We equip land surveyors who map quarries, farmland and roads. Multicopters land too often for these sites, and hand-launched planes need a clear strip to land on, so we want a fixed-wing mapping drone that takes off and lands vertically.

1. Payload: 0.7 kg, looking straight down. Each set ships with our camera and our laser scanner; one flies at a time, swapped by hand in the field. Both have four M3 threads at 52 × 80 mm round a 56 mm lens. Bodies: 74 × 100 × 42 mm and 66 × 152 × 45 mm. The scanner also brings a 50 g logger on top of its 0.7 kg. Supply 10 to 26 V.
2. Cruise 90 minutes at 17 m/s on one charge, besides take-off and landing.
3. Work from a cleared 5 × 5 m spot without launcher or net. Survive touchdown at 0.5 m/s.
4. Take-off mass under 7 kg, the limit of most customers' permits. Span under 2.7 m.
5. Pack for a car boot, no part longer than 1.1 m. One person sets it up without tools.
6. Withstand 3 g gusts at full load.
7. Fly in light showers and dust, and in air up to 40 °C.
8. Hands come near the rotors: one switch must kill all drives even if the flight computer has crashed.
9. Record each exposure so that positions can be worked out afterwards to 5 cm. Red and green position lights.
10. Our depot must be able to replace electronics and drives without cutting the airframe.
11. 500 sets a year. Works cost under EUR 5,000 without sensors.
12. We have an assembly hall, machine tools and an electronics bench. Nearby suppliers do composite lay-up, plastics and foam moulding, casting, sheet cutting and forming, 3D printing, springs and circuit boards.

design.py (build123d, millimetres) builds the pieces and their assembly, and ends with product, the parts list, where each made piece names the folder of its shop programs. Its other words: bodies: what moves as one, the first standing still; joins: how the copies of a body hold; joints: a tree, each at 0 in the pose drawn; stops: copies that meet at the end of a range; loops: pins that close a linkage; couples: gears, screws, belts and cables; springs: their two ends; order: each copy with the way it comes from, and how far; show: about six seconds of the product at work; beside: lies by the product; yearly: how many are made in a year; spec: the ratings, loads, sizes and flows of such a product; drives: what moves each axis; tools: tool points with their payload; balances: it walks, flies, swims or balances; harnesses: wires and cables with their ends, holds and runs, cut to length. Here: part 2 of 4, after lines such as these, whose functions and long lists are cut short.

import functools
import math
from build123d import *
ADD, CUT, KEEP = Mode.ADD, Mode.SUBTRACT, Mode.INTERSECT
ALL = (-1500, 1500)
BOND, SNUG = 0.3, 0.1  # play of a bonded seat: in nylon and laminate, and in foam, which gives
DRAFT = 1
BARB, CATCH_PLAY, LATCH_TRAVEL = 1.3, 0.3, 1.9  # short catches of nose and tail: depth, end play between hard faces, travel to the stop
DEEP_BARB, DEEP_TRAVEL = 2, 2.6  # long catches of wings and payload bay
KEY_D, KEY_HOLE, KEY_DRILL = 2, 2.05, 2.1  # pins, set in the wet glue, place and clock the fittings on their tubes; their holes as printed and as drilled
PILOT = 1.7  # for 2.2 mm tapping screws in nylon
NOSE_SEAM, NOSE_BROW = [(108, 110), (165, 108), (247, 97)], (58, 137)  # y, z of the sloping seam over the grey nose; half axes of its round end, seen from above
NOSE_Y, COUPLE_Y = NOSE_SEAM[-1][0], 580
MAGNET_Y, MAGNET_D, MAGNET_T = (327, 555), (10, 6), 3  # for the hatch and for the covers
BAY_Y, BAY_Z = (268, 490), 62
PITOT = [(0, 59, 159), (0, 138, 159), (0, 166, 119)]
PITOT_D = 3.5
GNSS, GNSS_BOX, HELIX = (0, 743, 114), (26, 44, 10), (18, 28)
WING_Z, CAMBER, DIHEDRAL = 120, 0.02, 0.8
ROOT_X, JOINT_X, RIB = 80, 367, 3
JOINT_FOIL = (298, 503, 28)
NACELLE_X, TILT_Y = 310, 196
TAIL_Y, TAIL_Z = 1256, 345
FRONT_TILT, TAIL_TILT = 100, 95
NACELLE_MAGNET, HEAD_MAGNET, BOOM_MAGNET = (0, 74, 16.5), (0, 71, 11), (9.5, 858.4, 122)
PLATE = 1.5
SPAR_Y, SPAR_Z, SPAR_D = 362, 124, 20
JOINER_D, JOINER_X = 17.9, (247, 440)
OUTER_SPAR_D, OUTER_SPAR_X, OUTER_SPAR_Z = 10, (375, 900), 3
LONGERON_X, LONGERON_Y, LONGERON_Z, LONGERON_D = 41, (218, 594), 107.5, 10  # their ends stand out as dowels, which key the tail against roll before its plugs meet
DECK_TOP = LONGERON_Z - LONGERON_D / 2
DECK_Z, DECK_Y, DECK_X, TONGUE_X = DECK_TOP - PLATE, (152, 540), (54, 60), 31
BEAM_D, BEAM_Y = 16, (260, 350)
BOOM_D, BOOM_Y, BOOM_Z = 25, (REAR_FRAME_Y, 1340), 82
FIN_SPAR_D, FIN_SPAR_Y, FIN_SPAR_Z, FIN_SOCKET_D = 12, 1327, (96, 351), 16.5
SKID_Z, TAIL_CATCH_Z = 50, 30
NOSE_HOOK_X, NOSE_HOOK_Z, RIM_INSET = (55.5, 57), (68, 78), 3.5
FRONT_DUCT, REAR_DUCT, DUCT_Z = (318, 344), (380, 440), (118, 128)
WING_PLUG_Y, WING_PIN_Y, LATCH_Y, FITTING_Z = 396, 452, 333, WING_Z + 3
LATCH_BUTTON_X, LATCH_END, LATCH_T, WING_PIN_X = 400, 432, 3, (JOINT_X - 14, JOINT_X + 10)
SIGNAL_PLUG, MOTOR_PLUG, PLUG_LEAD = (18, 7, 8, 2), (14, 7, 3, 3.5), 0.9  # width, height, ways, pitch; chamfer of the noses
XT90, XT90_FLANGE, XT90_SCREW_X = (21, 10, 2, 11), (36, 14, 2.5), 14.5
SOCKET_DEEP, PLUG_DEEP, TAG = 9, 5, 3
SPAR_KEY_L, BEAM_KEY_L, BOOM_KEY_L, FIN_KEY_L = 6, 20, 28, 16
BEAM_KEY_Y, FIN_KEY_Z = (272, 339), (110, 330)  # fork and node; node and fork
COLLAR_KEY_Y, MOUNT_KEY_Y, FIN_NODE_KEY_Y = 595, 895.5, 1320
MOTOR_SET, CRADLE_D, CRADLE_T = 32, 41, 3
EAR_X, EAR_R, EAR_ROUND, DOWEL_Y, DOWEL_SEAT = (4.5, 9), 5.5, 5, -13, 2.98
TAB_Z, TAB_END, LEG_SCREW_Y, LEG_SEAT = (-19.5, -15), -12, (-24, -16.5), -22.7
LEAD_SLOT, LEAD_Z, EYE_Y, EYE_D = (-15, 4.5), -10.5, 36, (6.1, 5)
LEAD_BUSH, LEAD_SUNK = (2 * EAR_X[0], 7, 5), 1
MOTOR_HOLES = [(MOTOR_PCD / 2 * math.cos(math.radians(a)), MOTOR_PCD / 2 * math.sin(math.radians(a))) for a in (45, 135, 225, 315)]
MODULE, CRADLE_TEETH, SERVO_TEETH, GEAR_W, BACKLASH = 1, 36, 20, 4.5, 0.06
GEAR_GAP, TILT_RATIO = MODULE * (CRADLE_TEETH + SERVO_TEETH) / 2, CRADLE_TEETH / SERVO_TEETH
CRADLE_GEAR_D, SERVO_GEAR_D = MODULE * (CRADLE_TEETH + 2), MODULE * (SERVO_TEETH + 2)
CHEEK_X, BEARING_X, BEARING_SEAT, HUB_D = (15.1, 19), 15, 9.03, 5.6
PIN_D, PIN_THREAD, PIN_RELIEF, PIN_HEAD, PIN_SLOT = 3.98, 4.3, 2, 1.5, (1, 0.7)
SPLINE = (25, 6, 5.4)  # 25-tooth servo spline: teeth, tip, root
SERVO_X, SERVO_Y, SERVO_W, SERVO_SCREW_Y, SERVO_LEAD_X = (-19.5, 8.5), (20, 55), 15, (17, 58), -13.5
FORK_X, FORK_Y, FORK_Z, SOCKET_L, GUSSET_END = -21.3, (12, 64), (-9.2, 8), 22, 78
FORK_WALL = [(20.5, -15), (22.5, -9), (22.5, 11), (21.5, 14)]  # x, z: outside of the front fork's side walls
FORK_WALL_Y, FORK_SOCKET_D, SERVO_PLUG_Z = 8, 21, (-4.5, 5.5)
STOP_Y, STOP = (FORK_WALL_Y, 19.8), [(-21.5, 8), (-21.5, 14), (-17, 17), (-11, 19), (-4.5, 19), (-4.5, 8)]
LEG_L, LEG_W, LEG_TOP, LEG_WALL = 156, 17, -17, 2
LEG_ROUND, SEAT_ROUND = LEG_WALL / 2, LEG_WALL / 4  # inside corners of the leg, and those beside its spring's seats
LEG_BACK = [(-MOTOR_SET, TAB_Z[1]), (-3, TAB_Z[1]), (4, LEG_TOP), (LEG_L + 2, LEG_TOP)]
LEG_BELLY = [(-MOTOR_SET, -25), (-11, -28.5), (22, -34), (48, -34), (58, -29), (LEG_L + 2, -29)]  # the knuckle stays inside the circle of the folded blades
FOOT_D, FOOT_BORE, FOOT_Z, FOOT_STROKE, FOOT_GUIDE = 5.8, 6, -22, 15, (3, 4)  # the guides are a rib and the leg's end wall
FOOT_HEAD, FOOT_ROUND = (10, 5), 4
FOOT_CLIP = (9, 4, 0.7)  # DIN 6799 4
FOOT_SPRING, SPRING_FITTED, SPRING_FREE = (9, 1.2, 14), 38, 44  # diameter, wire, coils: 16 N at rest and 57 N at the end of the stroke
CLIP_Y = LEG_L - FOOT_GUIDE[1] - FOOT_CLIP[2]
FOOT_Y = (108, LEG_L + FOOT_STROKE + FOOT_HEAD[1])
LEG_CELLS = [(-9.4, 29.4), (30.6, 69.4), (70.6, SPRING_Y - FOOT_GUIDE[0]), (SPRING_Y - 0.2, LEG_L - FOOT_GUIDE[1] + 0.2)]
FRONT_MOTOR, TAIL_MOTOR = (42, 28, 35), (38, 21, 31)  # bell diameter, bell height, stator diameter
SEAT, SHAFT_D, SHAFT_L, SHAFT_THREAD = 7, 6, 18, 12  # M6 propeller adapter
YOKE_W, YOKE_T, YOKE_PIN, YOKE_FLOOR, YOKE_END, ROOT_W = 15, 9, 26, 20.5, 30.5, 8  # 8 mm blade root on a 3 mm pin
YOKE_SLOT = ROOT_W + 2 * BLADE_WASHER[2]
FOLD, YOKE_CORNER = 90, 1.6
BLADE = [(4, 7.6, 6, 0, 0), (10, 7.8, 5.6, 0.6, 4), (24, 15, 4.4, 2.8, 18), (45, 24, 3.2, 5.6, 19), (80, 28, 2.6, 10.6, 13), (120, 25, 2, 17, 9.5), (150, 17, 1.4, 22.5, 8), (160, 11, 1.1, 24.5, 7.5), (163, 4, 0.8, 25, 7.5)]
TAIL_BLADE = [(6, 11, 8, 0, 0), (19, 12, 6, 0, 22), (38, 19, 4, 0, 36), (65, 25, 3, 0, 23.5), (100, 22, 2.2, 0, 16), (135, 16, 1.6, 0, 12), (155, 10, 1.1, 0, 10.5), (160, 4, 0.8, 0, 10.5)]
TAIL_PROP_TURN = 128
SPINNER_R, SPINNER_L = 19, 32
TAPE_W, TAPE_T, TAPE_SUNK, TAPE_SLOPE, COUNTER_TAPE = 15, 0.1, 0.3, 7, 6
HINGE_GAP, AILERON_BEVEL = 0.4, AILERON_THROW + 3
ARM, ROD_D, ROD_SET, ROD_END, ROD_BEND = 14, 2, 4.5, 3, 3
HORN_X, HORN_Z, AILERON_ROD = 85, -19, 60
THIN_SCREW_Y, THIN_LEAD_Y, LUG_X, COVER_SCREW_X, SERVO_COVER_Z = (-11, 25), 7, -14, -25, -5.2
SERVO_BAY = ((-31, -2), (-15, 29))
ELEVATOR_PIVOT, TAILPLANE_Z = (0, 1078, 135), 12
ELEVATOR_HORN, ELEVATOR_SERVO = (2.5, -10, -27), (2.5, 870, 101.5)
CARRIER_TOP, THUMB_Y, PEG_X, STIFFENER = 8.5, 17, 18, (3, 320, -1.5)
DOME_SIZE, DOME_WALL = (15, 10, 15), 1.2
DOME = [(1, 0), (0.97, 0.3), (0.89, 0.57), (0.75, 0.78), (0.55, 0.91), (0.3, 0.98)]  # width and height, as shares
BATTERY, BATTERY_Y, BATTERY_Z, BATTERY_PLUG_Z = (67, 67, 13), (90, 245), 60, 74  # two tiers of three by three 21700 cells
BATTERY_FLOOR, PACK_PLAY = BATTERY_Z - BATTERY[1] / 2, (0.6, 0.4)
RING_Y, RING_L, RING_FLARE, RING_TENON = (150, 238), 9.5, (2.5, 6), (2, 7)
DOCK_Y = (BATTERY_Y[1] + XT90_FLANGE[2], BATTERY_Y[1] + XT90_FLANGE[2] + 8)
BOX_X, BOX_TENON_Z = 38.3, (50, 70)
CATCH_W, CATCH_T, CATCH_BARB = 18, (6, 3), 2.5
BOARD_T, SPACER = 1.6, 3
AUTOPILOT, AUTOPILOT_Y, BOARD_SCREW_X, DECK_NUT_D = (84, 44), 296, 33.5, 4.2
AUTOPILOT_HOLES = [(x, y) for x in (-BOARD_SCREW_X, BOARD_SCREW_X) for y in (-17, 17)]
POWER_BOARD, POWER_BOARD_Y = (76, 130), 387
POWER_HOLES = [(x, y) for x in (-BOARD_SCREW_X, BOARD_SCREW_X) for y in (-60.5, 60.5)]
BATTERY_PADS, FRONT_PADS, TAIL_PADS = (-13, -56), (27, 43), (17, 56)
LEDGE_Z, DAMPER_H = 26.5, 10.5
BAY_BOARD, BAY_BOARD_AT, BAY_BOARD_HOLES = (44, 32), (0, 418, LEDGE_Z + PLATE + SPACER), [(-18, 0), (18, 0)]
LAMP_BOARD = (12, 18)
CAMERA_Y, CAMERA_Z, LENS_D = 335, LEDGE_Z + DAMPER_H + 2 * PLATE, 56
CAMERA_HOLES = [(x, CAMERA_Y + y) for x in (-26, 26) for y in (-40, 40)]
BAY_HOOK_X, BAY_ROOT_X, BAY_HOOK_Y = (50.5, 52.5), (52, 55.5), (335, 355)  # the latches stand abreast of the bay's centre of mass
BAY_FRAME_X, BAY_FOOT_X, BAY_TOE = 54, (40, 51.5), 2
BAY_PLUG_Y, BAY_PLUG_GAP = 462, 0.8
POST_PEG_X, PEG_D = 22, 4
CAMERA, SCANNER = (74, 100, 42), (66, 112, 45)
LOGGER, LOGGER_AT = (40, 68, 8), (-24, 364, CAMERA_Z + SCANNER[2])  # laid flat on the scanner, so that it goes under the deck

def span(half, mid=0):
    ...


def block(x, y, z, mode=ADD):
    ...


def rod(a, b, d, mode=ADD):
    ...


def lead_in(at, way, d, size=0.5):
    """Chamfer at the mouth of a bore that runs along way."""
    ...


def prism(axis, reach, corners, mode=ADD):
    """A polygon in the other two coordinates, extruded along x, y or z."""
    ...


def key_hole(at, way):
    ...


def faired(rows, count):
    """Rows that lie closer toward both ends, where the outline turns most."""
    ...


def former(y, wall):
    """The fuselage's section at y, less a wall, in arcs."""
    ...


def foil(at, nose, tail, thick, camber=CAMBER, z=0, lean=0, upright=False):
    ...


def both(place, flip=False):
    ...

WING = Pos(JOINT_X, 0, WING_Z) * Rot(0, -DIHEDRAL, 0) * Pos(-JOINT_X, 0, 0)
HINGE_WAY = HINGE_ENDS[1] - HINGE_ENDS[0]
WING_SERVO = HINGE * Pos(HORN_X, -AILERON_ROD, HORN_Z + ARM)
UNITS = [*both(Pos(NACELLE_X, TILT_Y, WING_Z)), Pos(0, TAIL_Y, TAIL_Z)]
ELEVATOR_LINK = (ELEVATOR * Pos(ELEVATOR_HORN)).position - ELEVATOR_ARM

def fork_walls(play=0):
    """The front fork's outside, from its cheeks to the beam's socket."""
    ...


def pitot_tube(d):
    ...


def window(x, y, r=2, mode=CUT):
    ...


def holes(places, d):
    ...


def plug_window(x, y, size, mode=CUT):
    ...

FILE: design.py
def bare_board(size, places=()):
    with BuildPart() as part:
        with BuildSketch():
            RectangleRounded(*size, 3)
            if places:
                holes(places, 3.2)
        extrude(amount=BOARD_T)
    return part.part


def make_power_board():
    with BuildPart() as part:
        add(bare_board(POWER_BOARD, POWER_HOLES))
        for (x, y), (dx, dy), d in ((BATTERY_PADS, (7, 0), 4.4), (FRONT_PADS, (0, 3.9), 2.5), ((-FRONT_PADS[0], FRONT_PADS[1]), (0, 3.9), 2.5), (TAIL_PADS, (3.9, 0), 2.5)):
            with Locations((x - dx, y - dy), (x + dx, y + dy)):  # for the heavy leads
                Hole(d / 2)
    return part.part


def make_autopilot_board():
    return bare_board(AUTOPILOT, AUTOPILOT_HOLES)


def make_bay_board():
    return bare_board(BAY_BOARD, BAY_BOARD_HOLES)


def make_lamp_board():
    return bare_board(LAMP_BOARD)


BOARD_SCREWS = [(x, AUTOPILOT_Y + y) for x, y in AUTOPILOT_HOLES] + [(x, POWER_BOARD_Y + y) for x, y in POWER_HOLES]


# ---------------------------------------------------------------- nylon fittings

def magnet_cup(at, high):
    rod(at, Vector(at) - (0, 0, high), MAGNET_D[1] + 3)
    rod(at, Vector(at) - (0, 0, MAGNET_T), MAGNET_D[1] + BOND, CUT)


def spar_key_boss(y, z):
    """The pin ends in the spar's rear wall, so that the wing joiner passes."""
    end = y + SPAR_D / 2 - 1 + SPAR_KEY_L
    rod((0, y + (SPAR_D + BOND) / 2, z), (0, end, z), 6)
    rod((0, y, z), (0, end, z), KEY_HOLE, CUT)


def make_spar_saddle():
    half = LONGERON_D / 2 + 1.5
    with BuildPart() as part:
        rod((-half, SPAR_Y, SPAR_Z), (half, SPAR_Y, SPAR_Z), SPAR_D + 3)
        prism("x", span(half), [(SPAR_Y - 32, DECK_TOP), (SPAR_Y + 32, DECK_TOP), (SPAR_Y + 32, 114), (SPAR_Y + 10, 120), (SPAR_Y - 10, 120), (SPAR_Y - 32, 114)])
        rod((-half, SPAR_Y, SPAR_Z), (half, SPAR_Y, SPAR_Z), SPAR_D + BOND, CUT)
        rod((0, 0, LONGERON_Z), (0, COUPLE_Y, LONGERON_Z), LONGERON_D + BOND, CUT)
        block(span((LONGERON_D + BOND) / 2), ALL, (0, LONGERON_Z), CUT)
        for side in (1, -1):
            lead_in((side * half, SPAR_Y, SPAR_Z), (-side, 0, 0), SPAR_D + BOND, 0.3)
        spar_key_boss(SPAR_Y, SPAR_Z)
    return part.part


def make_nacelle_node():
    with BuildPart() as part:
        rod((-12, 0, 0), (12, 0, 0), SPAR_D + 3)
        rod((0, -34, 0), (0, 0, 0), BEAM_D + 5)
        rod((-12, 0, 0), (12, 0, 0), SPAR_D + BOND, CUT)
        rod((0, -34, 0), (0, BEAM_Y[1] - SPAR_Y, 0), BEAM_D + BOND, CUT)
        lead_in((0, -34, 0), (0, 1, 0), BEAM_D + BOND)
        for side in (1, -1):
            lead_in((side * 12, 0, 0), (-side, 0, 0), SPAR_D + BOND)
        spar_key_boss(0, 0)
        key_hole((0, BEAM_KEY_Y[1] - SPAR_Y, 0), (1, 0, 0))
    return part.part


def joint_rib(bore, pin, over):
    with BuildPart() as part:
        extrude(Face(foil(0, *JOINT_FOIL, z=WING_Z)), RIB / 2, both=True)
        for y, z, d in ((SPAR_Y, SPAR_Z, bore), (WING_PIN_Y, FITTING_Z, pin)):
            rod((-RIB, y, z), (RIB, y, z), d, CUT)
            for side in (1, -1):
                lead_in((side * RIB / 2, y, z), (-side, 0, 0), d, 0.3)
        block(ALL, span(6.2, LATCH_Y), (FITTING_Z - DEEP_TRAVEL, FITTING_Z + LATCH_T + over), CUT)
        with BuildSketch(Plane.YZ):
            plug_window(WING_PLUG_Y, FITTING_Z, SIGNAL_PLUG, ADD)
            window((411, 444), span(5, FITTING_Z), 4, ADD)
        extrude(amount=RIB, both=True, mode=CUT)
    return part.part


def make_inner_rib():
    return joint_rib(SPAR_D + BOND, 4.2, 0.05)


def make_root_rib():
    return joint_rib(JOINER_D + BOND, 4 + BOND, DEEP_BARB + 0.3)


def latch_button(play, high):
    return Solid.extrude(Face(Wire([Edge.make_ellipse(9 + play, 5.5 + play, Plane((LATCH_BUTTON_X, LATCH_Y, FITTING_Z)))])), (0, 0, high))


def make_wing_latch():
    """A leaf that is bonded into the outer wing and hooks behind the inner rib; its button shows on top."""
    catch, top = JOINT_X - RIB - CATCH_PLAY, FITTING_Z + LATCH_T
    with BuildPart() as part:
        prism("y", span(6, LATCH_Y), [(catch - 6, FITTING_Z), (LATCH_END - 12, FITTING_Z), (LATCH_END - 12, WING_Z), (LATCH_END, WING_Z), (LATCH_END, DUCT_Z[1]),
                                      (LATCH_END - 12, DUCT_Z[1]), (LATCH_END - 12, top), (catch, top), (catch, top + DEEP_BARB), (catch - 1, top + DEEP_BARB), (catch - 6, top - 0.8)])
        add(latch_button(0, 13))
        block(span(5, LATCH_BUTTON_X), span(6, LATCH_Y), (WING_Z + 1.3, FITTING_Z))  # meets the panel under a hard press
    return part.part


def make_spar_sleeve():
    """Holds the outer spar in the joiner, at the dihedral."""
    with BuildPart() as part:
        rod((OUTER_SPAR_X[0], SPAR_Y, SPAR_Z), (JOINER_X[1], SPAR_Y, SPAR_Z), JOINER_D - 2 - BOND)
        chamfer(part.edges().filter_by(GeomType.CIRCLE), 0.5)
        with Locations(WING):
            rod((JOINT_X, SPAR_Y, OUTER_SPAR_Z), (JOINER_X[1] + 5, SPAR_Y, OUTER_SPAR_Z), OUTER_SPAR_D + BOND, CUT)
    return part.part


def make_servo_frame():
    """Bonded into the wing; servo and cover are screwed to it from below."""
    (inner, _), reach = SERVO_BAY
    with BuildPart() as part:
        block((inner, LUG_X + 4), reach, (SERVO_COVER_Z, 6))
        block((-28.5, 0), (-8.2, 22.2), ALL, CUT)
        block((LUG_X - 6, 0), ALL, (-10, 1), CUT)
        block(ALL, span(10, THIN_LEAD_Y), (-10, 2.5), CUT)
        for y in THIN_SCREW_Y:
            for x in (LUG_X, COVER_SCREW_X):
                rod((x, y, -10), (x, y, 10), PILOT, CUT)
    return part.part


def make_elevator_servo_mount():
    (x, _, z), magnet = ELEVATOR_SERVO, Vector(BOOM_MAGNET) - ELEVATOR_SERVO
    with BuildPart() as part:
        for reach in ((-15, -8.2), (22.2, 29)):
            block(span(3.5, LUG_X), reach, (-15, -1))
            rod((-x, reach[0], BOOM_Z - z), (-x, reach[1], BOOM_Z - z), BOOM_D + 3)
        block(span(3.5, LUG_X), SERVO_BAY[1], (-7.3, -5.3))
        rod((magnet.X, magnet.Y, -14), magnet - (0, 0, 4), 5)
        magnet_cup(magnet, 4.2)
        for y in THIN_SCREW_Y:
            rod((LUG_X, y, -1), (LUG_X, y, -7), PILOT, CUT)
        rod((-x, -20, BOOM_Z - z), (-x, 30, BOOM_Z - z), BOOM_D + BOND, CUT)
        key_hole(Vector(0, MOUNT_KEY_Y, BOOM_Z) - ELEVATOR_SERVO, (1, 0, 0))
    return part.part


def make_aileron_horn():
    with BuildPart() as part:
        with BuildSketch(Plane.YZ):
            Polygon((4, -7), (4, -13), (-1.5, HORN_Z + 2.6), (1.5, HORN_Z - 2.6), (22, -11), (22, -7), align=None)
            with Locations((0, HORN_Z)):
                Circle(3.1)
                Circle((ROD_D + 0.1) / 2, mode=CUT)
        extrude(amount=1, both=True)
    return part.part


def make_tail_collar():
    """Bonded on the boom; its leaf hooks behind the front coupling frame and is lifted through the air outlet."""
    start, catch, z = COUPLE_Y + PLATE, COUPLE_Y - PLATE - CATCH_PLAY, TAIL_CATCH_Z + 0.05
    with BuildPart() as part:
        rod((0, start, BOOM_Z), (0, start + 26, BOOM_Z), BOOM_D + 3)
        rod((0, start, BOOM_Z), (0, start + 1.5, BOOM_Z), 40)
        prism("x", span(5), [(catch - 16, z + 1), (catch - 5, z + 0.5), (catch - 1, z - BARB), (catch, z - BARB), (catch, z), (start + 26, z), (start + 26, BOOM_Z),
                             (start + 16, BOOM_Z), (start + 22, z + 3), (catch - 16, z + 3)])
        rod((0, start, BOOM_Z), (0, start + 26, BOOM_Z), BOOM_D + BOND, CUT)
        lead_in((0, start + 26, BOOM_Z), (0, -1, 0), BOOM_D + BOND, 0.4)
        key_hole((0, COLLAR_KEY_Y, BOOM_Z), (1, 0, 0))
    return part.part


def make_pylon_post():
    y, z = ELEVATOR_PIVOT[1:]
    with BuildPart() as part:
        with BuildSketch(Plane.YZ):
            Polygon((y - 7, BOOM_Z), (y + 7, BOOM_Z), (y + 4.5, z), (y - 4.5, z), align=None)
            with Locations((y, z)):
                Circle(4.5)
                Circle((3 + BOND) / 2, mode=CUT)
        extrude(amount=8.5, both=True)
        prism("x", span(6.1), [(y - 10, BOOM_Z + 15), (y + 3.5, BOOM_Z + 15), (y + 3.5, z - 12), (y + 10, z - 12), (y + 10, z + 10), (y - 10, z + 10)], CUT)
        rod((0, y - 8, BOOM_Z), (0, y + 8, BOOM_Z), BOOM_D + 3)
        rod((0, y - 8, BOOM_Z), (0, y + 8, BOOM_Z), BOOM_D + BOND, CUT)
        lead_in((0, y - 8, BOOM_Z), (0, 1, 0), BOOM_D + BOND, 0.4)
        key_hole((0, y, BOOM_Z), (1, 0, 0))
    return part.part


def make_tailplane_carrier():
    x, y, z = ELEVATOR_HORN
    with BuildPart() as part:
        with BuildSketch(Plane.XY.offset(CARRIER_TOP)):
            with Locations((0, 4)):
                RectangleRounded(54, 52, 4)
        extrude(amount=-1.8)
        rod((-5.8, 0, 0), (5.8, 0, 0), 8)
        block(span(5.8), span(4), (0, CARRIER_TOP))
        prism("x", span(1, x), [(-4, 0), (y - 2.8, z + 1), (y + 2.8, z - 1), (4, 0)])
        rod((x - 1, y, z), (x + 1, y, z), 6.2)
        rod((0, THUMB_Y, CARRIER_TOP), (0, THUMB_Y, TAILPLANE_Z + 4), 8)
        for peg in span(PEG_X):
            rod((peg, THUMB_Y, CARRIER_TOP), (peg, THUMB_Y, TAILPLANE_Z + 0.5), 5)
        rod((0, THUMB_Y, CARRIER_TOP), (0, THUMB_Y, 30), 4, CUT)
        rod((-6, 0, 0), (6, 0, 0), 3.1, CUT)
        rod((0, y, z), (6, y, z), ROD_D + 0.1, CUT)
    return part.part


def make_fin_node():
    """Corner between boom and fin spar; its stub below is the third landing support."""
    with BuildPart() as part:
        rod((0, FIN_SPAR_Y - 13, BOOM_Z), (0, BOOM_Y[1] + 1.5, BOOM_Z), BOOM_D + 3)
        rod((0, FIN_SPAR_Y, BOOM_Z), (0, FIN_SPAR_Y, BOOM_Z + 38), FIN_SOCKET_D)
        rod((0, FIN_SPAR_Y, SKID_Z), (0, FIN_SPAR_Y, BOOM_Z), FIN_SPAR_D)
        rod((0, FIN_SPAR_Y - 13, BOOM_Z), (0, BOOM_Y[1], BOOM_Z), BOOM_D + BOND, CUT)
        rod((0, FIN_SPAR_Y, FIN_SPAR_Z[0]), (0, FIN_SPAR_Y, TAIL_Z), FIN_SPAR_D + BOND, CUT)
        rod((0, FIN_SPAR_Y, SKID_Z + 2), (0, FIN_SPAR_Y, TAIL_Z), FIN_SPAR_D - 4, CUT)
        lead_in((0, FIN_SPAR_Y - 13, BOOM_Z), (0, 1, 0), BOOM_D + BOND, 0.4)
        lead_in((0, FIN_SPAR_Y, BOOM_Z + 38), (0, 0, -1), FIN_SPAR_D + BOND, 0.4)
        key_hole((0, FIN_NODE_KEY_Y, BOOM_Z), (1, 0, 0))
        key_hole((0, FIN_SPAR_Y, FIN_KEY_Z[0]), (1, 0, 0))
    return part.part


def battery_ring(y):
    """Closes round the pack, with a flared mouth, a slot for the catch and a tenon for each cheek."""
    (wide, high, corner), (flare, deep), low = BATTERY, RING_FLARE, BATTERY_FLOOR - CATCH_T[0]
    with BuildSketch() as bore:
        RectangleRounded(wide + PACK_PLAY[0], high + PACK_PLAY[1], corner)
    throat = Plane((0, y + deep, BATTERY_Z + PACK_PLAY[1] / 2), x_dir=(1, 0, 0), z_dir=(0, -1, 0)) * bore.sketch
    with BuildPart() as part:
        with BuildSketch(Plane.XZ.offset(-y)):
            window(span(BOX_X), span(BOX_X, BATTERY_Z), corner + BOX_X - wide / 2, ADD)
            window(span(CATCH_W / 2 + 4), (low - 3.5, BATTERY_Z), 2, ADD)
        extrude(amount=-RING_L)
        block(span(BOX_X + PLATE), (y + RING_TENON[0], y + RING_TENON[1]), BOX_TENON_Z)
        extrude(throat, RING_L, both=True, mode=CUT)
        extrude(throat, deep, taper=-math.degrees(math.atan2(flare, deep)), mode=CUT)
        block(span((CATCH_W + BOND) / 2), ALL, (low, BATTERY_Z), CUT)
    return part.part


def make_battery_former():
    """The front ring hangs on the deck as well; its ledge stops the catch."""
    y, low = RING_Y[0], BATTERY_FLOOR - CATCH_T[0]
    with BuildPart() as part:
        add(battery_ring(y))
        block(span(18), (DECK_Y[0], y + RING_L), (BATTERY_Z + BOX_X, DECK_Z))
        prism("x", span(CATCH_W / 2 - 2), [(y, low), (y, low - 3.5), (y - 26, low - 2.4), (y - 26, low)])
    return part.part


def make_plug_plate():
    """The rear ring carries the pack, so that the plug does not; the beam behind it takes the push on the plug's flange."""
    front, rear = DOCK_Y
    with BuildPart() as part:
        add(battery_ring(RING_Y[1]))
        prism("z", span(10, BATTERY_PLUG_Z), [(-BOX_X, front), (BOX_X, front), (BOX_X, front + 3), (24, rear), (-24, rear), (-BOX_X, front + 3)])
        with BuildSketch(Plane.XZ.offset(-front)):
            plug_window(0, BATTERY_PLUG_Z, XT90, ADD)
            with Locations([(x, BATTERY_PLUG_Z) for x in span(XT90_SCREW_X)]):
                Circle(PILOT / 2)
        extrude(amount=front - rear, mode=CUT)
    return part.part


def make_battery_catch():
    """The pack slides along it on to its plug; its tongue hooks over the pack's front edge, and the nose, once on, keeps it there."""
    floor, catch, end, (root, tip) = BATTERY_FLOOR, BATTERY_Y[0] - CATCH_PLAY, RING_Y[1] + RING_L, CATCH_T
    with BuildPart() as part:
        prism("x", span(CATCH_W / 2), [(end, floor), (catch, floor), (catch, floor + CATCH_BARB), (catch - 1.5, floor + CATCH_BARB), (catch - 8, floor - 0.8), (catch - 8, floor - tip),
                                       (catch, floor - tip), (RING_Y[0], floor - root), (end, floor - root)])
    return part.part


def make_nose_rim():
    """Stiffens the nose's edge; its two tongues hook behind the front frame and let go when the nose is squeezed. The foam takes up the end play."""
    catch, (inner, outer) = BAY_Y[0] + 0.05, NOSE_HOOK_X
    with BuildPart() as part:
        extrude(former(NOSE_Y, RIM_INSET), 2, dir=(0, -1, 0))
        extrude(former(NOSE_Y, 10), 3, both=True, mode=CUT)
        block(ALL, ALL, (NOSE_SEAM[-1][1] - 1, 200), CUT)
        for side in (1, -1):
            block((side * inner, side * 61), (NOSE_Y - 2, NOSE_Y), (NOSE_HOOK_Z[0] - 3, NOSE_HOOK_Z[1] + 3))
            prism("z", NOSE_HOOK_Z, [(side * x, y) for x, y in ((inner, NOSE_Y), (inner, catch + 4), (outer - 0.6, catch + 4), (outer + BARB, catch + 1), (outer + BARB, catch), (outer, catch), (outer, NOSE_Y))])
    return part.part


def make_bay_latch():
    """Hooks over the deck; its button stands in the bay's side. Its foot embraces the frame, and the root of its leaf lies
    right under the barb, so that the load does not bend it open. The foam rim takes up the end play."""
    (inner, outer), (heel, back), (toe, throat) = BAY_HOOK_X, BAY_ROOT_X, BAY_FOOT_X
    sole, top, catch, y, z = LEDGE_Z - BAY_TOE, LEDGE_Z + PLATE, DECK_TOP + 0.02, sum(BAY_HOOK_Y) / 2, BAY_Z - 5.5
    instep = top + BAY_TOE + 1
    with BuildPart() as part:
        with BuildSketch(Plane.XZ.offset(-y)):
            Polygon((toe, sole), (back - 1.5, sole), (back, sole + 1.5), (back, instep), (outer, DECK_Z - 2), (outer, catch), (outer + DEEP_BARB, catch), (outer + DEEP_BARB, catch + 1),
                    (outer - 0.8, catch + 6), (inner, catch + 6), (inner, DECK_Z - 2), (heel, instep + 1.5), (heel - 1.5, instep), (toe, top + BAY_TOE),
                    (toe, top), (throat, top), (throat, LEDGE_Z), (toe, LEDGE_Z), align=None)
            with Locations((outer, z)):
                Rectangle(17.5, 2.6, align=(Align.MIN, Align.CENTER))
            with Locations((outer + 18.1, z)):
                Rectangle(2, 9)
        extrude(amount=BAY_HOOK_Y[1] - y, both=True, taper=DRAFT / 2)
    return part.part


def make_plug_post():
    """Ends short of the deck, so that the bay seats on its foam rim."""
    top, crown = LEDGE_Z + PLATE, DECK_Z - BAY_PLUG_GAP
    with BuildPart() as part:
        with BuildSketch(Plane.XY.offset(crown)):
            with Locations((0, BAY_PLUG_Y)):
                Rectangle(24, 10)
            plug_window(0, BAY_PLUG_Y, SIGNAL_PLUG)
        extrude(amount=-3)
        for side in (1, -1):
            x = side * POST_PEG_X
            prism("y", span(5, BAY_PLUG_Y), [(x, top), (x + side * 1.4, top), (side * 12, crown), (side * 10.6, crown)])
            block(span(4, x), span(5, BAY_PLUG_Y), (top, top + 2))
            rod((x, BAY_PLUG_Y, LEDGE_Z), (x, BAY_PLUG_Y, top), PEG_D)
    return part.part


def dome(wall):
    long, wide, high = (v - wall for v in DOME_SIZE)
    return Solid.make_loft([Wire([Edge.make_ellipse(long * f, wide * f, Plane((0, 0, high * h), x_dir=(0, 1, 0)))]) for f, h in DOME])


def make_lamp_dome():
    with BuildPart() as part:
        add(dome(0))
        add(dome(DOME_WALL), mode=CUT)
    return part.part


# ---------------------------------------------------------------- tilt unit

def fork_blank():
    (front, rear), (low, high) = FORK_Y, FORK_Z
    rod((-CHEEK_X[1], 0, 0), (CHEEK_X[1], 0, 0), 15)
    prism("x", span(CHEEK_X[1]), [(0, -7.5), (front, low), (rear, low), (rear, high), (front, high), (0, 7.5)])


def servo_pocket():
    (front, rear), low = FORK_Y, FORK_Z[0]
    block((SERVO_X[0] - 0.2, SERVO_LEAD_X + 4), (SERVO_Y[1], rear + SOCKET_L), SERVO_PLUG_Z, CUT)  # the servo's plug passes
    block(span(CHEEK_X[0]), (-10, front + 1), ALL, CUT)
    block((SERVO_X[0] - 0.2, 0), (SERVO_Y[0] - 0.2, rear - 2), (-SERVO_W / 2, 20), CUT)
    block(span(CHEEK_X[0]), (front, rear - 2), (-SERVO_W / 2, 20), CUT)
    block((SERVO_X[1], CHEEK_X[0]), (front, GEAR_GAP + SERVO_GEAR_D / 2), ALL, CUT)  # the gears dip through the floor
    for y, reach in zip(SERVO_SCREW_Y, ((front + 1, SERVO_Y[0] - 0.2), (SERVO_Y[1] + 0.2, rear))):
        block((2, SERVO_X[1]), reach, (low, 4))
        rod((2, y, 0), (SERVO_X[1], y, 0), PILOT, CUT)


def fork_holes():
    for y in SERVO_SCREW_Y:
        rod((-30, y, 0), (0, y, 0), 6.5, CUT)
    rod((CHEEK_X[0], GEAR_GAP, 0), (30, GEAR_GAP, 0), 8, CUT)
    rod((-30, 0, 0), (30, 0, 0), BEARING_SEAT, CUT)  # flanged bearings F684, bonded
    for side in (1, -1):
        rod((side * (CHEEK_X[1] - 1), 0, 0), (side * 30, 0, 0), 11, CUT)
        lead_in((side * (CHEEK_X[1] - 1), 0, 0), (-side, 0, 0), BEARING_SEAT, 0.3)


def lead_eye(d):
    """Grips the motor's leads under the fork; they are pressed in through its slit one by one."""
    z = FORK_Z[0] - d / 2 - 0.2
    rod((0, EYE_Y - 2, z), (0, EYE_Y + 2, z), d + 2.4)
    block(span(d / 2 + 1.2), span(2, EYE_Y), (z, FORK_Z[0]))
    rod((0, EYE_Y - 2, z), (0, EYE_Y + 2, z), d, CUT)
    block(span(d / 5), span(2, EYE_Y), (z - d, z), CUT)


def make_front_fork():
    """Parked, the leg is past centre, and the aircraft's weight holds the cradle's ear on the stop. Deep walls and keels lead that moment to the beam."""
    z, (front, rear) = SPAR_Z - WING_Z, FORK_Y
    with BuildPart() as stop:
        prism("y", STOP_Y, STOP)
        block((-CHEEK_X[1], -EAR_X[0]), STOP_Y, (FORK_WALL[0][1], FORK_Z[1]))
        prism("z", (FORK_WALL[0][1], FORK_Z[0]), [(-CHEEK_X[1], STOP_Y[1]), (-EAR_X[0], STOP_Y[1]), (-CHEEK_X[1], SERVO_Y[1])])
        with Locations(Rot(-FRONT_TILT, 0, 0)):
            block(span(EAR_X[1] + 0.5), ALL, (-30, EAR_R), CUT)
    with BuildPart() as part:
        fork_blank()
        fork_walls()
        block(span(CHEEK_X[0]), ALL, (-30, FORK_Z[0]), CUT)
        block((CHEEK_X[0] + 2, 30), (front, rear - 3), (FORK_Z[0] - 2, FORK_Z[1] + 3), CUT)
        block(ALL, (rear + 2, 100), (FORK_Z[0] + 3, FORK_Z[1] + 3), CUT)
        servo_pocket()
        add(stop.part)
        fork_holes()
        rod((0, rear - 2, z), (0, rear + SOCKET_L, z), FORK_SOCKET_D)
        magnet_cup(NACELLE_MAGNET, 6)
        rod((0, rear, z), (0, rear + SOCKET_L, z), BEAM_D + BOND, CUT)
        lead_in((0, rear + SOCKET_L, z), (0, -1, 0), BEAM_D + BOND)
        key_hole((0, BEAM_KEY_Y[0] - TILT_Y, z), (1, 0, 0))
        lead_eye(EYE_D[0])
    return part.part


def make_tail_fork():
    y, (front, rear), (low, high) = FIN_SPAR_Y - TAIL_Y, FORK_Y, FORK_Z
    with BuildPart() as part:
        fork_blank()
        block((FORK_X, 0), FORK_Y, FORK_Z)
        prism("z", (-6, high), [(FORK_X, rear), (CHEEK_X[1], rear), (4, GUSSET_END), (-4, GUSSET_END)])
        block((CHEEK_X[0] + 1.8, 30), (front + 4, rear - 2), (low + 1.6, high - 1.6), CUT)
        servo_pocket()
        fork_holes()
        rod((0, y, -SOCKET_L), (0, y, FORK_Z[1]), FIN_SOCKET_D)
        magnet_cup(HEAD_MAGNET, 4)
        rod((0, y, -SOCKET_L), (0, y, FIN_SPAR_Z[1] - TAIL_Z), FIN_SPAR_D + BOND, CUT)
        lead_in((0, y, -SOCKET_L), (0, 0, 1), FIN_SPAR_D + BOND)
        key_hole((0, y, FIN_KEY_Z[1] - TAIL_Z), (1, 0, 0))
        lead_eye(EYE_D[1])
        for side in (1, -1):  # the leads are threaded from above, with the servo out
            block((-6, 6), (EYE_Y + side * 3, EYE_Y + side * 14), (FORK_Z[0], 0), CUT)
    return part.part

def make_cradle():
    back = CRADLE_T - MOTOR_SET
    with BuildPart() as part:
        with BuildSketch(Plane.XZ.offset(MOTOR_SET)):
            Circle(CRADLE_D / 2)
            holes(MOTOR_HOLES, 3.2)
            window(span(EAR_X[0]), LEAD_SLOT, 4.2)
        extrude(amount=-CRADLE_T)
        with BuildSketch(Plane.YZ) as ear:
            with Locations(((back + EAR_R) / 2, 0)):
                Rectangle(EAR_R - back, 2 * EAR_R)
            fillet(ear.vertices().group_by(Axis.X)[-1], EAR_ROUND)
            holes([(0, 0)], 3)
            holes([(DOWEL_Y, 0)], DOWEL_SEAT)
        extrude(amount=EAR_X[1], both=True)
        block(span(EAR_X[0]), (back, 10), ALL, CUT)
        block(span(EAR_R), (back, TAB_END), TAB_Z)  # hard point of the leg
        for y in LEG_SCREW_Y:
            rod((0, y, TAB_Z[0]), (0, y, TAB_Z[1]), 3, CUT)
    return part.part


def gear_outline(teeth):
    """Involute teeth, 20 degrees, one of them on +x."""
    pitch = MODULE * teeth / 2
    base, tip, root = pitch * math.cos(math.radians(20)), pitch + MODULE, pitch - 1.25 * MODULE
    involute = lambda r: math.tan(math.acos(min(base / r, 1))) - math.acos(min(base / r, 1))
    half = lambda r: (math.pi * MODULE / 2 - BACKLASH) / (2 * pitch) + involute(pitch) - involute(r)

    def at(r, tooth, side):
        angle = 2 * math.pi * tooth / teeth + side * half(r)
        return Vector(r * math.cos(angle), r * math.sin(angle))
    edges = []
    for k in range(teeth):
        edges += [Edge.make_three_point_arc(at(root, k, -1), at(pitch, k, -1), at(tip, k, -1)), Edge.make_three_point_arc(at(tip, k, -1), at(tip, k, 0), at(tip, k, 1)),
                  Edge.make_three_point_arc(at(tip, k, 1), at(pitch, k, 1), at(root, k, 1)), Edge.make_line(at(root, k, 1), at(root, k + 1, -1))]
    return Face(Wire(edges))


def spline_corners(play=0):
    teeth, tip, root = SPLINE
    return [(((root if k % 2 else tip) + play) / 2 * math.cos(k * math.pi / teeth), ((root if k % 2 else tip) + play) / 2 * math.sin(k * math.pi / teeth)) for k in range(2 * teeth)]


def make_cradle_gear():
    with BuildPart() as part:
        extrude(gear_outline(CRADLE_TEETH), GEAR_W, dir=(0, 0, 1))
        rod((0, 0, 0), (0, 0, BEARING_X - EAR_X[1]), HUB_D)
        rod((0, 0, 0), (0, 0, 10), 4, CUT)
        rod((0, DOWEL_Y, 0), (0, DOWEL_Y, 10), 3.02, CUT)
    return part.part


def make_servo_gear():
    with BuildPart() as part:
        extrude(gear_outline(SERVO_TEETH), GEAR_W, dir=(0, 0, 1))
        prism("z", (0, GEAR_W), spline_corners(0.04), CUT)
    return part.part


def make_pivot_spacer():
    return tube(HUB_D, 4, BEARING_X - EAR_X[1])


def make_pivot_pin():
    """Screws into the cradle's ear and clamps gear or spacer and the bearing's inner ring against it."""
    length = CHEEK_X[1] - EAR_X[1]
    with BuildPart() as part:
        with BuildSketch(Plane.XZ):
            Polygon((0, -PIN_THREAD), (1.1, -PIN_THREAD), (1.5, 0.4 - PIN_THREAD), (1.5, PIN_RELIEF), (PIN_D / 2 - 0.3, PIN_RELIEF), (PIN_D / 2, PIN_RELIEF + 0.3), (PIN_D / 2, length),
                    (HUB_D / 2, length), (HUB_D / 2, length + PIN_HEAD), (0, length + PIN_HEAD), align=None)
        revolve(axis=Axis.Z)
        block(ALL, span(PIN_SLOT[0] / 2), (length + PIN_HEAD - PIN_SLOT[1], 20), CUT)
    return part.part


def drafted(half, y, z, mode, r):
    """A block or pocket that narrows from the first z to the second."""
    with BuildSketch(Plane((0, sum(y) / 2, z[0]), x_dir=(1, 0, 0), z_dir=(0, 0, z[1] - z[0])), mode=Mode.PRIVATE) as plan:
        RectangleRounded(2 * half, y[1] - y[0], r)
    extrude(plan.sketch, abs(z[0] - z[1]), taper=DRAFT, mode=mode)


def leg_side_view():
    with BuildPart() as part:
        with BuildSketch(Plane.YZ) as side:
            Polygon(*LEG_BELLY, *LEG_BACK[::-1], align=None)
            fillet([v for v in side.vertices() if v.Y < LEG_TOP - 1 and -MOTOR_SET < v.X < LEG_L], 10)
        extrude(amount=LEG_W, both=True)
    return part.part


def leg_trough(half, reach, rise):
    """A length of the leg's side view with drafted walls, its belly raised."""
    with BuildPart() as part:
        with BuildSketch(Plane((0, sum(reach) / 2, TAB_Z[1]), x_dir=(1, 0, 0), z_dir=(0, 0, -1))):
            Rectangle(2 * half, reach[1] - reach[0])
        extrude(amount=25, taper=DRAFT)
        add(Pos(0, 0, rise) * leg_side_view(), mode=KEEP)
    return part.part


def belly_edges(shape):
    """Where the belly meets the two side walls."""
    return [e for f in shape.faces() if f.normal_at().Z < -0.5 for e in f.edges() if abs(e.center().X) > 1]


def end_edges(shape):
    """Where the two ends meet belly and side walls."""
    first, *_, last = shape.faces().sort_by(Axis.Y)
    return [e for e in first.edges() + last.edges() if e.center().Z < LEG_TOP]


@functools.cache
def leg_outside():
    with BuildPart() as part:
        add(leg_trough(LEG_W / 2, (1 - MOTOR_SET, LEG_L + 1), 0))
        fillet(belly_edges(part), LEG_ROUND + LEG_WALL)
        drafted(LEG_W / 2, (CRADLE_T - MOTOR_SET, LEG_L), (TAB_Z[1], -40), KEEP, 2)
        drafted(EAR_R, (-MOTOR_SET, TAB_END), (-40, LEG_SEAT), CUT, 2)  # the screws' heads lie sunk
        fillet(part.faces().filter_by(Plane.XY).filter_by_position(Axis.Z, *span(0.1, LEG_SEAT)).edges().sort_by(Axis.Y)[1:], LEG_ROUND)
    return part.part


def leg_cell(reach):
    with BuildPart() as cell:
        add(leg_trough(LEG_W / 2 - LEG_WALL, reach, LEG_WALL))
        if reach == LEG_CELLS[-1]:  # spring and clip bear on its ends
            fillet(belly_edges(cell), LEG_ROUND)
            fillet(end_edges(cell), SEAT_ROUND)
        else:
            fillet(belly_edges(cell) + end_edges(cell), LEG_ROUND)
    return cell.part


def leg_moulding():
    with BuildPart() as part:
        add(leg_outside())
        add([leg_cell(reach) for reach in LEG_CELLS], mode=CUT)
        drafted(EAR_R + 0.15, (-MOTOR_SET, TAB_END + 0.4), (TAB_Z[1], TAB_Z[0]), CUT, 0.5)
        for y in LEG_SCREW_Y:
            rod((0, y, 0), (0, y, -30), 3.3, CUT)
    return part.part


def make_leg():
    """Lies under the nacelle in cruise and swings down with the motor; its last cell holds the foot's spring."""
    with BuildPart() as part:
        add(leg_moulding())
        rod((0, FOOT_Y[0], FOOT_Z), (0, LEG_L, FOOT_Z), FOOT_BORE, CUT)
    return part.part


def make_leg_foot():
    """Sprung plunger that takes the touchdown. Its domed acetal head skids, so that little drag reaches the tilt servo"""
    (start, end), stem, head, groove = FOOT_Y, FOOT_D / 2, FOOT_HEAD[0] / 2, (CLIP_Y - 0.05, CLIP_Y + FOOT_CLIP[2])
    neck = end - FOOT_HEAD[1]
    with BuildPart() as part:
        with BuildSketch(Plane.XZ) as half:
            Polygon((0, start), (stem - 0.5, start), (stem, start + 0.5), (stem, groove[0]), (FOOT_CLIP[1] / 2, groove[0]), (FOOT_CLIP[1] / 2, groove[1]), (stem, groove[1]),
                    (stem, neck), (head, neck), (head, end), (0, end), align=None)
            fillet(half.vertices().group_by(Axis.Y)[-1].sort_by(Axis.X)[-1], FOOT_ROUND)
        revolve(axis=Axis.Z)
    return part.part


def make_foot_spring():
    outer, wire, _ = FOOT_SPRING
    return tube(outer, outer - 2 * wire, SPRING_FITTED)


# ---------------------------------------------------------------- rotors

def make_yoke():
    with BuildPart() as part:
        with BuildSketch(Plane.XZ):
            with Locations((0, YOKE_T / 2)):
                SlotOverall(2 * YOKE_END, YOKE_T)
            holes([(x, YOKE_T / 2) for x in span(YOKE_PIN)], 3.1)
        extrude(amount=YOKE_W / 2, both=True)
        with BuildSketch():
            Circle(SHAFT_D / 2 + 0.05)
            with Locations([(x, 0) for x in span(YOKE_FLOOR + 10)]):
                RectangleRounded(20, YOKE_SLOT, YOKE_CORNER)
        extrude(amount=YOKE_T, mode=CUT)
    return part.part


def spinner_outside():
    with BuildPart() as part:
        with BuildSketch(Plane.XZ):
            with BuildLine():
                ThreePointArc((SPINNER_R, 0), (14.7, 18), (4, SPINNER_L))
                Polyline((4, SPINNER_L), (3.1, SPINNER_L), (3, SPINNER_L - 4), (0, SPINNER_L - 4), (0, 0), (SPINNER_R, 0))
            make_face()
        revolve(axis=Axis.Z)
    return part.part


def make_spinner():
    stud, notch, half, wall = SEAT - 1 + SHAFT_L, SEAT - 0.8 + YOKE_T, YOKE_W / 2 + 0.15, 1.5
    with BuildPart() as part:
        add(spinner_outside())
        with BuildSketch(Plane.XZ):
            with BuildLine():
                Polyline((SPINNER_R - wall, 0), (0, 0), (0, SPINNER_L - 4), (1.6, SPINNER_L - 4), (1.7, stud), (3.05, stud), (3.1, stud - 1.5), (4.2, stud - 1.5), (4.4, SPINNER_L - 2.4))
                ThreePointArc((4.4, SPINNER_L - 2.4), (14.7 - wall, 17.6), (SPINNER_R - wall, 0))
            make_face()
        revolve(axis=Axis.Z, mode=CUT)
        prism("x", span(30), [(-half - 0.3, 0), (half + 0.3, 0), (half, notch), (-half, notch)], CUT)
    return part.part


# ---------------------------------------------------------------- bought

def tube(d, bore, length):
    with BuildPart() as part:
        with BuildSketch():
            Circle(d / 2)
            if bore:
                Circle(bore / 2, mode=CUT)
        extrude(amount=length)
    return part.part


def keyed_tube(d, bore, reach, keys, way=(1, 0, 0), through=True):
    with BuildPart() as part:
        add(tube(d, bore, reach[1] - reach[0]))
        for key in keys:
            mid = Vector(0, 0, key - reach[0])
            rod(mid - Vector(way) * d * through, mid + Vector(way) * d, KEY_DRILL, CUT)
    return part.part


def make_longeron():
    with BuildPart() as part:
        add(tube(LONGERON_D, LONGERON_D - 2, LONGERON_Y[1] - LONGERON_Y[0]))
        chamfer(part.edges().group_by(Axis.Z)[-1].sort_by(SortBy.RADIUS)[-1], 0.7)
    return part.part


def dowel(d, length):
    with BuildPart() as part:
        rod((0, 0, 0), (0, 0, length), d)
        chamfer(part.edges().filter_by(GeomType.CIRCLE), d / 10)
    return part.part


def blade_loft(rows, hand=1):
    wires = []
    for r, chord, thick, forward, pitch in faired(rows, 14):
        points = [Vector(0, hand * chord / 2 * math.cos(t), thick / 2 * math.sin(t) * (1 + 0.3 * math.cos(t))) for t in (k * math.pi / 6 for k in range(12))]
        wires.append(Pos(r, 0, forward) * Rot(hand * pitch, 0, 0) * Wire([Edge.make_spline(points, periodic=True, parameters=list(range(13)))]))
    return Solid.make_loft(wires)


def folding_blade(hand):
    """Drawn open. Two heels on the root meet the floor of the yoke's slot, open and folded."""
    heel = YOKE_PIN - YOKE_FLOOR - 0.02
    with BuildPart() as part:
        with BuildSketch(Plane.XZ):
            Circle(4.5)
            Polygon((-heel, 3), (-heel, 2), (-3, 0), (0, -3), (2, -heel), (3, -heel), (7, -2), (7, 2), (0, 4.4), align=None)
            Circle(1.55, mode=CUT)
        extrude(amount=ROOT_W / 2, both=True)
        for side in (1, -1):  # the heels clear the slot's corners
            block((-10, -3.8), (side * (ROOT_W / 2 - YOKE_CORNER), side * 10), ALL, CUT)
            block(ALL, (side * (ROOT_W / 2 - YOKE_CORNER), side * 10), (-10, -3.8), CUT)
            prism("y", sorted((side * (ROOT_W / 2 - YOKE_CORNER), side * 10)), [(-5.4, 0), (0, -5.4), (-6, -6)], CUT)
        add(blade_loft(BLADE, hand))
    return part.part


def make_tail_propeller():
    with BuildPart() as part:
        rod((0, 0, 0), (0, 0, YOKE_T), 18)
        with Locations((0, 0, YOKE_T / 2)):
            with PolarLocations(0, 2):
                add(blade_loft(TAIL_BLADE))
        rod((0, 0, 0), (0, 0, YOKE_T), SHAFT_D + 0.1, CUT)
    return part.part


def motor_base(d, high, stator):
    with BuildPart() as part:
        with BuildSketch():
            Circle(d / 2 - 1)
            holes(MOTOR_HOLES, 3)
        extrude(amount=5)
        rod((0, LEAD_Z, 0), (0, LEAD_Z, LEAD_SUNK), LEAD_BUSH[1], CUT)  # the leads leave rearward, between two spokes and clear of the bearing tube
        rod((0, 0, 0), (0, 0, high - 3), 13)
        rod((0, 0, 0), (0, 0, high), 5.06, CUT)
    return part.part


def motor_windings(d, high, stator):
    with BuildPart() as part:
        with BuildSketch(Plane.XY.offset(6)):
            Circle(stator / 2)
            Circle(6.5, mode=CUT)
            with PolarLocations(stator * 0.42, 12):
                Rectangle(stator * 0.3, 1.2, mode=CUT)
        extrude(amount=high - 9.5)
    return part.part


def motor_bell(d, high, stator):
    """With its propeller adapter: an M6 stud with M3 in its end. The seat's knurl, which drives the hub, is left plain"""
    with BuildPart() as part:
        rod((0, 0, 5.5), (0, 0, high), d)
        chamfer(part.edges().group_by(Axis.Z)[-1], 1.5)
        rod((0, 0, 0), (0, 0, high - 2.95), stator + 0.6, CUT)
        with BuildSketch(Plane.XY.offset(high)):
            with PolarLocations(stator / 2 - 3.5, 6):
                RectangleRounded(5, 9, 2)
        extrude(amount=-4, mode=CUT)
        rod((0, 0, 0.5), (0, 0, high), 5)
        rod((0, 0, high), (0, 0, high + SEAT), 14)
        rod((0, 0, high), (0, 0, high + SEAT + SHAFT_L), SHAFT_D)
        rod((0, 0, high + SEAT + SHAFT_L - 8), (0, 0, 100), 3, CUT)
    return part.part


def make_tilt_servo_case():
    with BuildPart() as part:
        block(SERVO_X, SERVO_Y, span(SERVO_W / 2))
        fillet(part.edges().filter_by(Axis.X), 1)
        block((0, 2), (SERVO_SCREW_Y[0] - 3, SERVO_SCREW_Y[1] + 3), span(6))
        for y in SERVO_SCREW_Y:
            rod((0, y, 0), (2, y, 0), 2.4, CUT)
        rod((SERVO_X[1] - 6, GEAR_GAP, 0), (SERVO_X[1], GEAR_GAP, 0), 7.06, CUT)
    return part.part


def make_tilt_servo_output():
    with BuildPart() as part:
        rod((0, 0, -6.45), (0, 0, 0), 7)
        prism("z", (0, GEAR_W - 0.3), spline_corners())
        rod((0, 0, -3), (0, 0, GEAR_W), 3, CUT)
    return part.part


def make_thin_servo_case():
    with BuildPart() as part:
        block((-28, -2), (-8, 22), span(5))
        fillet(part.edges().filter_by(Axis.X), 1)
        block(span(3.5, LUG_X), (THIN_SCREW_Y[0] - 3, THIN_SCREW_Y[1] + 3), span(1))
        for y in THIN_SCREW_Y:
            rod((LUG_X, y, -1), (LUG_X, y, 1), 2.4, CUT)
        rod((-7, 0, 0), (0, 0, 0), 5.06, CUT)
    return part.part


def make_thin_servo_arm():
    with BuildPart() as part:
        with BuildSketch(Plane.YZ):
            Circle(3.8)
            with Locations((0, -ARM / 2)):
                SlotCenterToCenter(ARM, 5, rotation=90)
            holes([(0, -ARM)], ROD_D + 0.1)
        extrude(amount=1, both=True)
        rod((-6.95, 0, 0), (0, 0, 0), 5)
    return part.part


def pushrod(length):
    """Wire with both ends cranked the same way; push-on retainers keep them in arm and horn."""
    with BuildPart() as part:
        with BuildLine():
            FilletPolyline((ROD_END, 0), (-ROD_SET, 0), (-ROD_SET, length), (ROD_END, length), radius=ROD_BEND)
        with BuildSketch(Plane.YZ.offset(ROD_END)):
            Circle(ROD_D / 2)
        sweep()
    return part.part


def make_aileron_pushrod():
    return pushrod(AILERON_ROD)


def make_elevator_pushrod():
    return pushrod(ELEVATOR_LINK.length)


def connector(size, male):
    """Blind-mating plug or socket: mating face on z = 0, solder tags below. The socket's floating insert is drawn as one with its frame"""
    wide, high, ways, pitch = size
    deep = PLUG_DEEP if male else SOCKET_DEEP
    with BuildPart() as part:
        with BuildSketch():
            RectangleRounded(wide, high, 1)
        extrude(amount=-deep)
        with BuildSketch():
            RectangleRounded(wide - 2 - 0.1 * male, high - 2 - 0.1 * male, 1)
        extrude(amount=5.5 if male else -6, mode=ADD if male else CUT)
        if male:
            chamfer(part.edges().group_by(Axis.Z)[-1], PLUG_LEAD)
        with BuildSketch(Plane.XY.offset(-deep)):
            with GridLocations(pitch, 0, ways, 1):
                Circle(pitch / 4)
        extrude(amount=-TAG)
    return part.part


def make_battery():
    with BuildPart() as part:
        with BuildSketch(Plane.XZ.offset(-BATTERY_Y[1])):
            with Locations((0, BATTERY_Z)):
                RectangleRounded(*BATTERY)
        extrude(amount=BATTERY_Y[1] - BATTERY_Y[0])
        block(span(XT90[0] / 2 + 0.05), (BATTERY_Y[1] - 10.5, BATTERY_Y[1]), span(XT90[1] / 2 + 0.05, BATTERY_PLUG_Z), CUT)
        block(span(XT90_SCREW_X + 4.5), (BATTERY_Y[1] - 4, BATTERY_Y[1]), span(XT90[1] / 2 + 1, BATTERY_PLUG_Z), CUT)
    return part.part


def make_battery_plug():
    with BuildPart() as part:
        block(span(XT90[0] / 2), (BATTERY_Y[1] - 10, DOCK_Y[1]), span(XT90[1] / 2, BATTERY_PLUG_Z))
        fillet(part.edges().filter_by(Axis.Y), 1)
        chamfer(part.edges().group_by(Axis.Y)[0], PLUG_LEAD)
        block(span(XT90_FLANGE[0] / 2), (BATTERY_Y[1], DOCK_Y[0]), span(XT90_FLANGE[1] / 2, BATTERY_PLUG_Z))
        for x in span(XT90_SCREW_X):
            rod((x, BATTERY_Y[1], BATTERY_PLUG_Z), (x, DOCK_Y[0], BATTERY_PLUG_Z), 2.4, CUT)
        for x in span(XT90[3] / 2):
            rod((x, DOCK_Y[1], BATTERY_PLUG_Z), (x, DOCK_Y[1] + 6, BATTERY_PLUG_Z), 6)
    return part.part


def module(wide, long, high):
    with BuildPart() as part:
        with BuildSketch():
            RectangleRounded(wide, long, 1.5)
        extrude(amount=high)
    return part.part


def make_hinge_tape():
    """A strip on top, and a counter strip in the gap, stuck to wing and aileron and to the first strip between them."""
    slope, bevel = (math.tan(math.radians(a)) for a in (TAPE_SLOPE, AILERON_BEVEL))
    seat = lambda y, rise=0: (y, rise - TAPE_SUNK / math.cos(math.radians(TAPE_SLOPE)) - y * slope)
    nose = lambda z, off=0: (HINGE_GAP - z * bevel - off, z)
    half, crest, low = TAPE_W / 2, seat(HINGE_GAP, TAPE_T / 2)[1], -COUNTER_TAPE
    with BuildPart() as part:
        with BuildSketch(Plane.YZ):
            Polygon(seat(-half), seat(half), seat(half, TAPE_T), seat(-half, TAPE_T), align=None)
            Polygon((-HINGE_GAP, low), (TAPE_T - HINGE_GAP, low), seat(TAPE_T - HINGE_GAP, TAPE_T / 2), seat(-HINGE_GAP, TAPE_T / 2), align=None)
            Polygon(nose(low, TAPE_T), nose(low), nose(crest), nose(crest, TAPE_T), align=None)
        extrude(amount=round(HINGE_WAY.length) / 2 - 1, both=True)
    return part.part


def make_satellite_receiver():
    with BuildPart() as part:
        add(module(*GNSS_BOX))
        rod((0, 0, 0), (0, 0, GNSS_BOX[2] + HELIX[1]), HELIX[0])
    return part.part


def make_airspeed_probe():
    _, y, z = PITOT[-1]
    with BuildPart() as part:
        add(pitot_tube(PITOT_D))
        block(span(7), (y - 4, y + 18), (z - 8, z + 2))
        rod(PITOT[0], (0, PITOT[0][1] + 30, PITOT[0][2]), 1.5, CUT)
    return part.part


def make_distance_sensor():
    with BuildPart() as part:
        add(module(30, 12, 16))
        for x in span(7):
            rod((x, 0, 0), (x, 0, 1), 9, CUT)
    return part.part


def make_button():
    with BuildPart() as part:
        rod((0, 0, -13), (0, 0, 0), 8)
        rod((0, 0, 0), (0, 0, 1), 5.5)
    return part.part


def sensor_head(wide, long, high):
    """Camera or scanner, looking down; four M3 in the face round its lens."""
    with BuildPart() as part:
        block(span(wide / 2), span(long / 2, CAMERA_Y), (CAMERA_Z, CAMERA_Z + high))
        fillet(part.edges(), 2.5)
        rod((0, CAMERA_Y, 8), (0, CAMERA_Y, CAMERA_Z), LENS_D)
        rod((0, CAMERA_Y, 8), (0, CAMERA_Y, 10), LENS_D - 10, CUT)
        for x, y in CAMERA_HOLES:
            rod((x, y, CAMERA_Z), (x, y, CAMERA_Z + 6), 3, CUT)
    return part.part


def make_camera():
    return sensor_head(*CAMERA)


def make_scanner():
    front, top = CAMERA_Y - SCANNER[1] / 2, CAMERA_Z + SCANNER[2]
    with BuildPart() as part:
        block(span(SCANNER[0] / 2 - 3), (CAMERA_Y, front + 152), (top - 22, top - 1))
        fillet(part.edges(), 2)
        add(sensor_head(*SCANNER))
        for x in (-6, 14):
            block(span(6, x), (front, front + 4), span(2.5, top - 14), CUT)
        rod((-4, front + 26, top), (-4, front + 26, top - 1), 16, CUT)
    return part.part


def make_logger():
    with BuildPart() as part:
        block(span(LOGGER[0] / 2), span(LOGGER[1] / 2), (0, LOGGER[2]))
        fillet(part.edges().filter_by(Axis.Z), 7)
        fillet(part.edges().group_by(Axis.Z)[-1], 2)
    return part.part


def make_foot():
    with BuildPart() as part:
        rod((0, 0, -3), (0, 0, 0), 10)
        fillet(part.edges().group_by(Axis.Z)[0], 1)
    return part.part


def make_foot_clip():
    outer, groove, thick = FOOT_CLIP
    with BuildPart() as part:
        with BuildSketch():
            Circle(outer / 2)
            Circle(groove / 2, mode=CUT)
            Polygon((-1.67, 0), (1.67, 0), (1.67, 1.5), (3, 5), (-3, 5), (-1.67, 1.5), align=None, mode=CUT)
        extrude(amount=thick)
    return part.part


def make_insert():
    with BuildPart() as part:
        rod((0, 0, -4), (0, 0, 0), 4)
        rod((0, 0, -4), (0, 0, 0), 3, CUT)
    return part.part


def make_deck_nut():
    with BuildPart() as part:
        add([tube(6.3, 3, 1.5), Pos(0, 0, -0.9) * tube(DECK_NUT_D, 3, 0.9)])
    return part.part


def make_damper():
    with BuildPart() as part:
        with BuildSketch(Plane.XZ):
            with BuildLine():
                top = DAMPER_H + PLATE
                Polyline((3.6, 0), (2.5, 0), (2.5, -PLATE), (3.2, -PLATE), (2.4, -PLATE - 1.8), (1.2, -PLATE - 1.8), (1.2, top + 1.8), (2.4, top + 1.8), (3.2, top), (2.5, top), (2.5, DAMPER_H), (3.6, DAMPER_H))
                ThreePointArc((3.6, DAMPER_H), (5.5, DAMPER_H / 2), (3.6, 0))
            make_face()
        revolve(axis=Axis.Z)
    return part.part


def screw(d, length, head, high, key, dome=0):
    with BuildPart() as part:
        rod((0, 0, 0), (0, 0, high), head)
        fillet(part.edges().group_by(Axis.Z)[-1], dome or 0.3)
        rod((0, 0, -length), (0, 0, 0), d)
        if key:
            with BuildSketch(Plane.XY.offset(high)):
                RegularPolygon(key / 2, 6, major_radius=False)
            extrude(amount=-0.6 * high, mode=CUT)
    return part.part


def nut(d, flats, high, collar=0):
    with BuildPart() as part:
        with BuildSketch():
            RegularPolygon(flats / 2, 6, major_radius=False)
        extrude(amount=high)
        if collar:
            rod((0, 0, 0), (0, 0, collar), flats - 0.4)
        rod((0, 0, 0), (0, 0, 10), d, CUT)
    return part.part


def make_bearing_outer():
    with BuildPart() as part:
        add([tube(9, HUB_D + 0.06, 4), Pos(0, 0, 3) * tube(10.3, 9, 1)])
        for z in (0, 3.7):
            rod((0, 0, z), (0, 0, z + 0.3), 7.8, CUT)
    return part.part


# ---------------------------------------------------------------- places

TO_X, FROM_X, TO_Y, FROM_Y, DOWN = Rot(0, 90, 0), Rot(0, -90, 0), Rot(-90, 0, 0), Rot(90, 0, 0), Rot(180, 0, 0)
MOTORS = [u * Pos(0, -MOTOR_SET, 0) * FROM_Y for u in UNITS]
HUBS = [m * Pos(0, 0, FRONT_MOTOR[1] + SEAT) for m in MOTORS[:2]] + [MOTORS[2] * Pos(0, 0, TAIL_MOTOR[1] + SEAT) * Rot(0, 0, TAIL_PROP_TURN)]
BLADE_PINS = [h * Rot(0, 0, turn) * Pos(YOKE_PIN, 0, YOKE_T / 2) for h in HUBS[:2] for turn in (0, 180)]
SERVO_GEARS = [u * Pos(EAR_X[1], GEAR_GAP, 0) * TO_X * Rot(0, 0, 180 / SERVO_TEETH) for u in UNITS]
FEET = [u * Pos(0, 0, FOOT_Z) * TO_Y for u in UNITS[:2]]
BLADE_BOLTS = [h * Pos(x, 0, YOKE_T / 2) * TO_Y for h in HUBS[:2] for x in (YOKE_PIN, -YOKE_PIN)]
PIVOTS = [u * way for u in UNITS for way in (TO_X, FROM_X)]
WINGS = both(WING)
THIN_SERVOS = [*both(WING * WING_SERVO, flip=True), Pos(ELEVATOR_SERVO)]
SERVO_SEATS = [THIN_SERVOS[0], *(p * Pos(0, sum(THIN_SCREW_Y), 0) * DOWN for p in THIN_SERVOS[1:])]
COVER_MAGNETS = [*(u * Pos(NACELLE_MAGNET) for u in UNITS[:2]), UNITS[2] * Pos(HEAD_MAGNET), Pos(BOOM_MAGNET)]
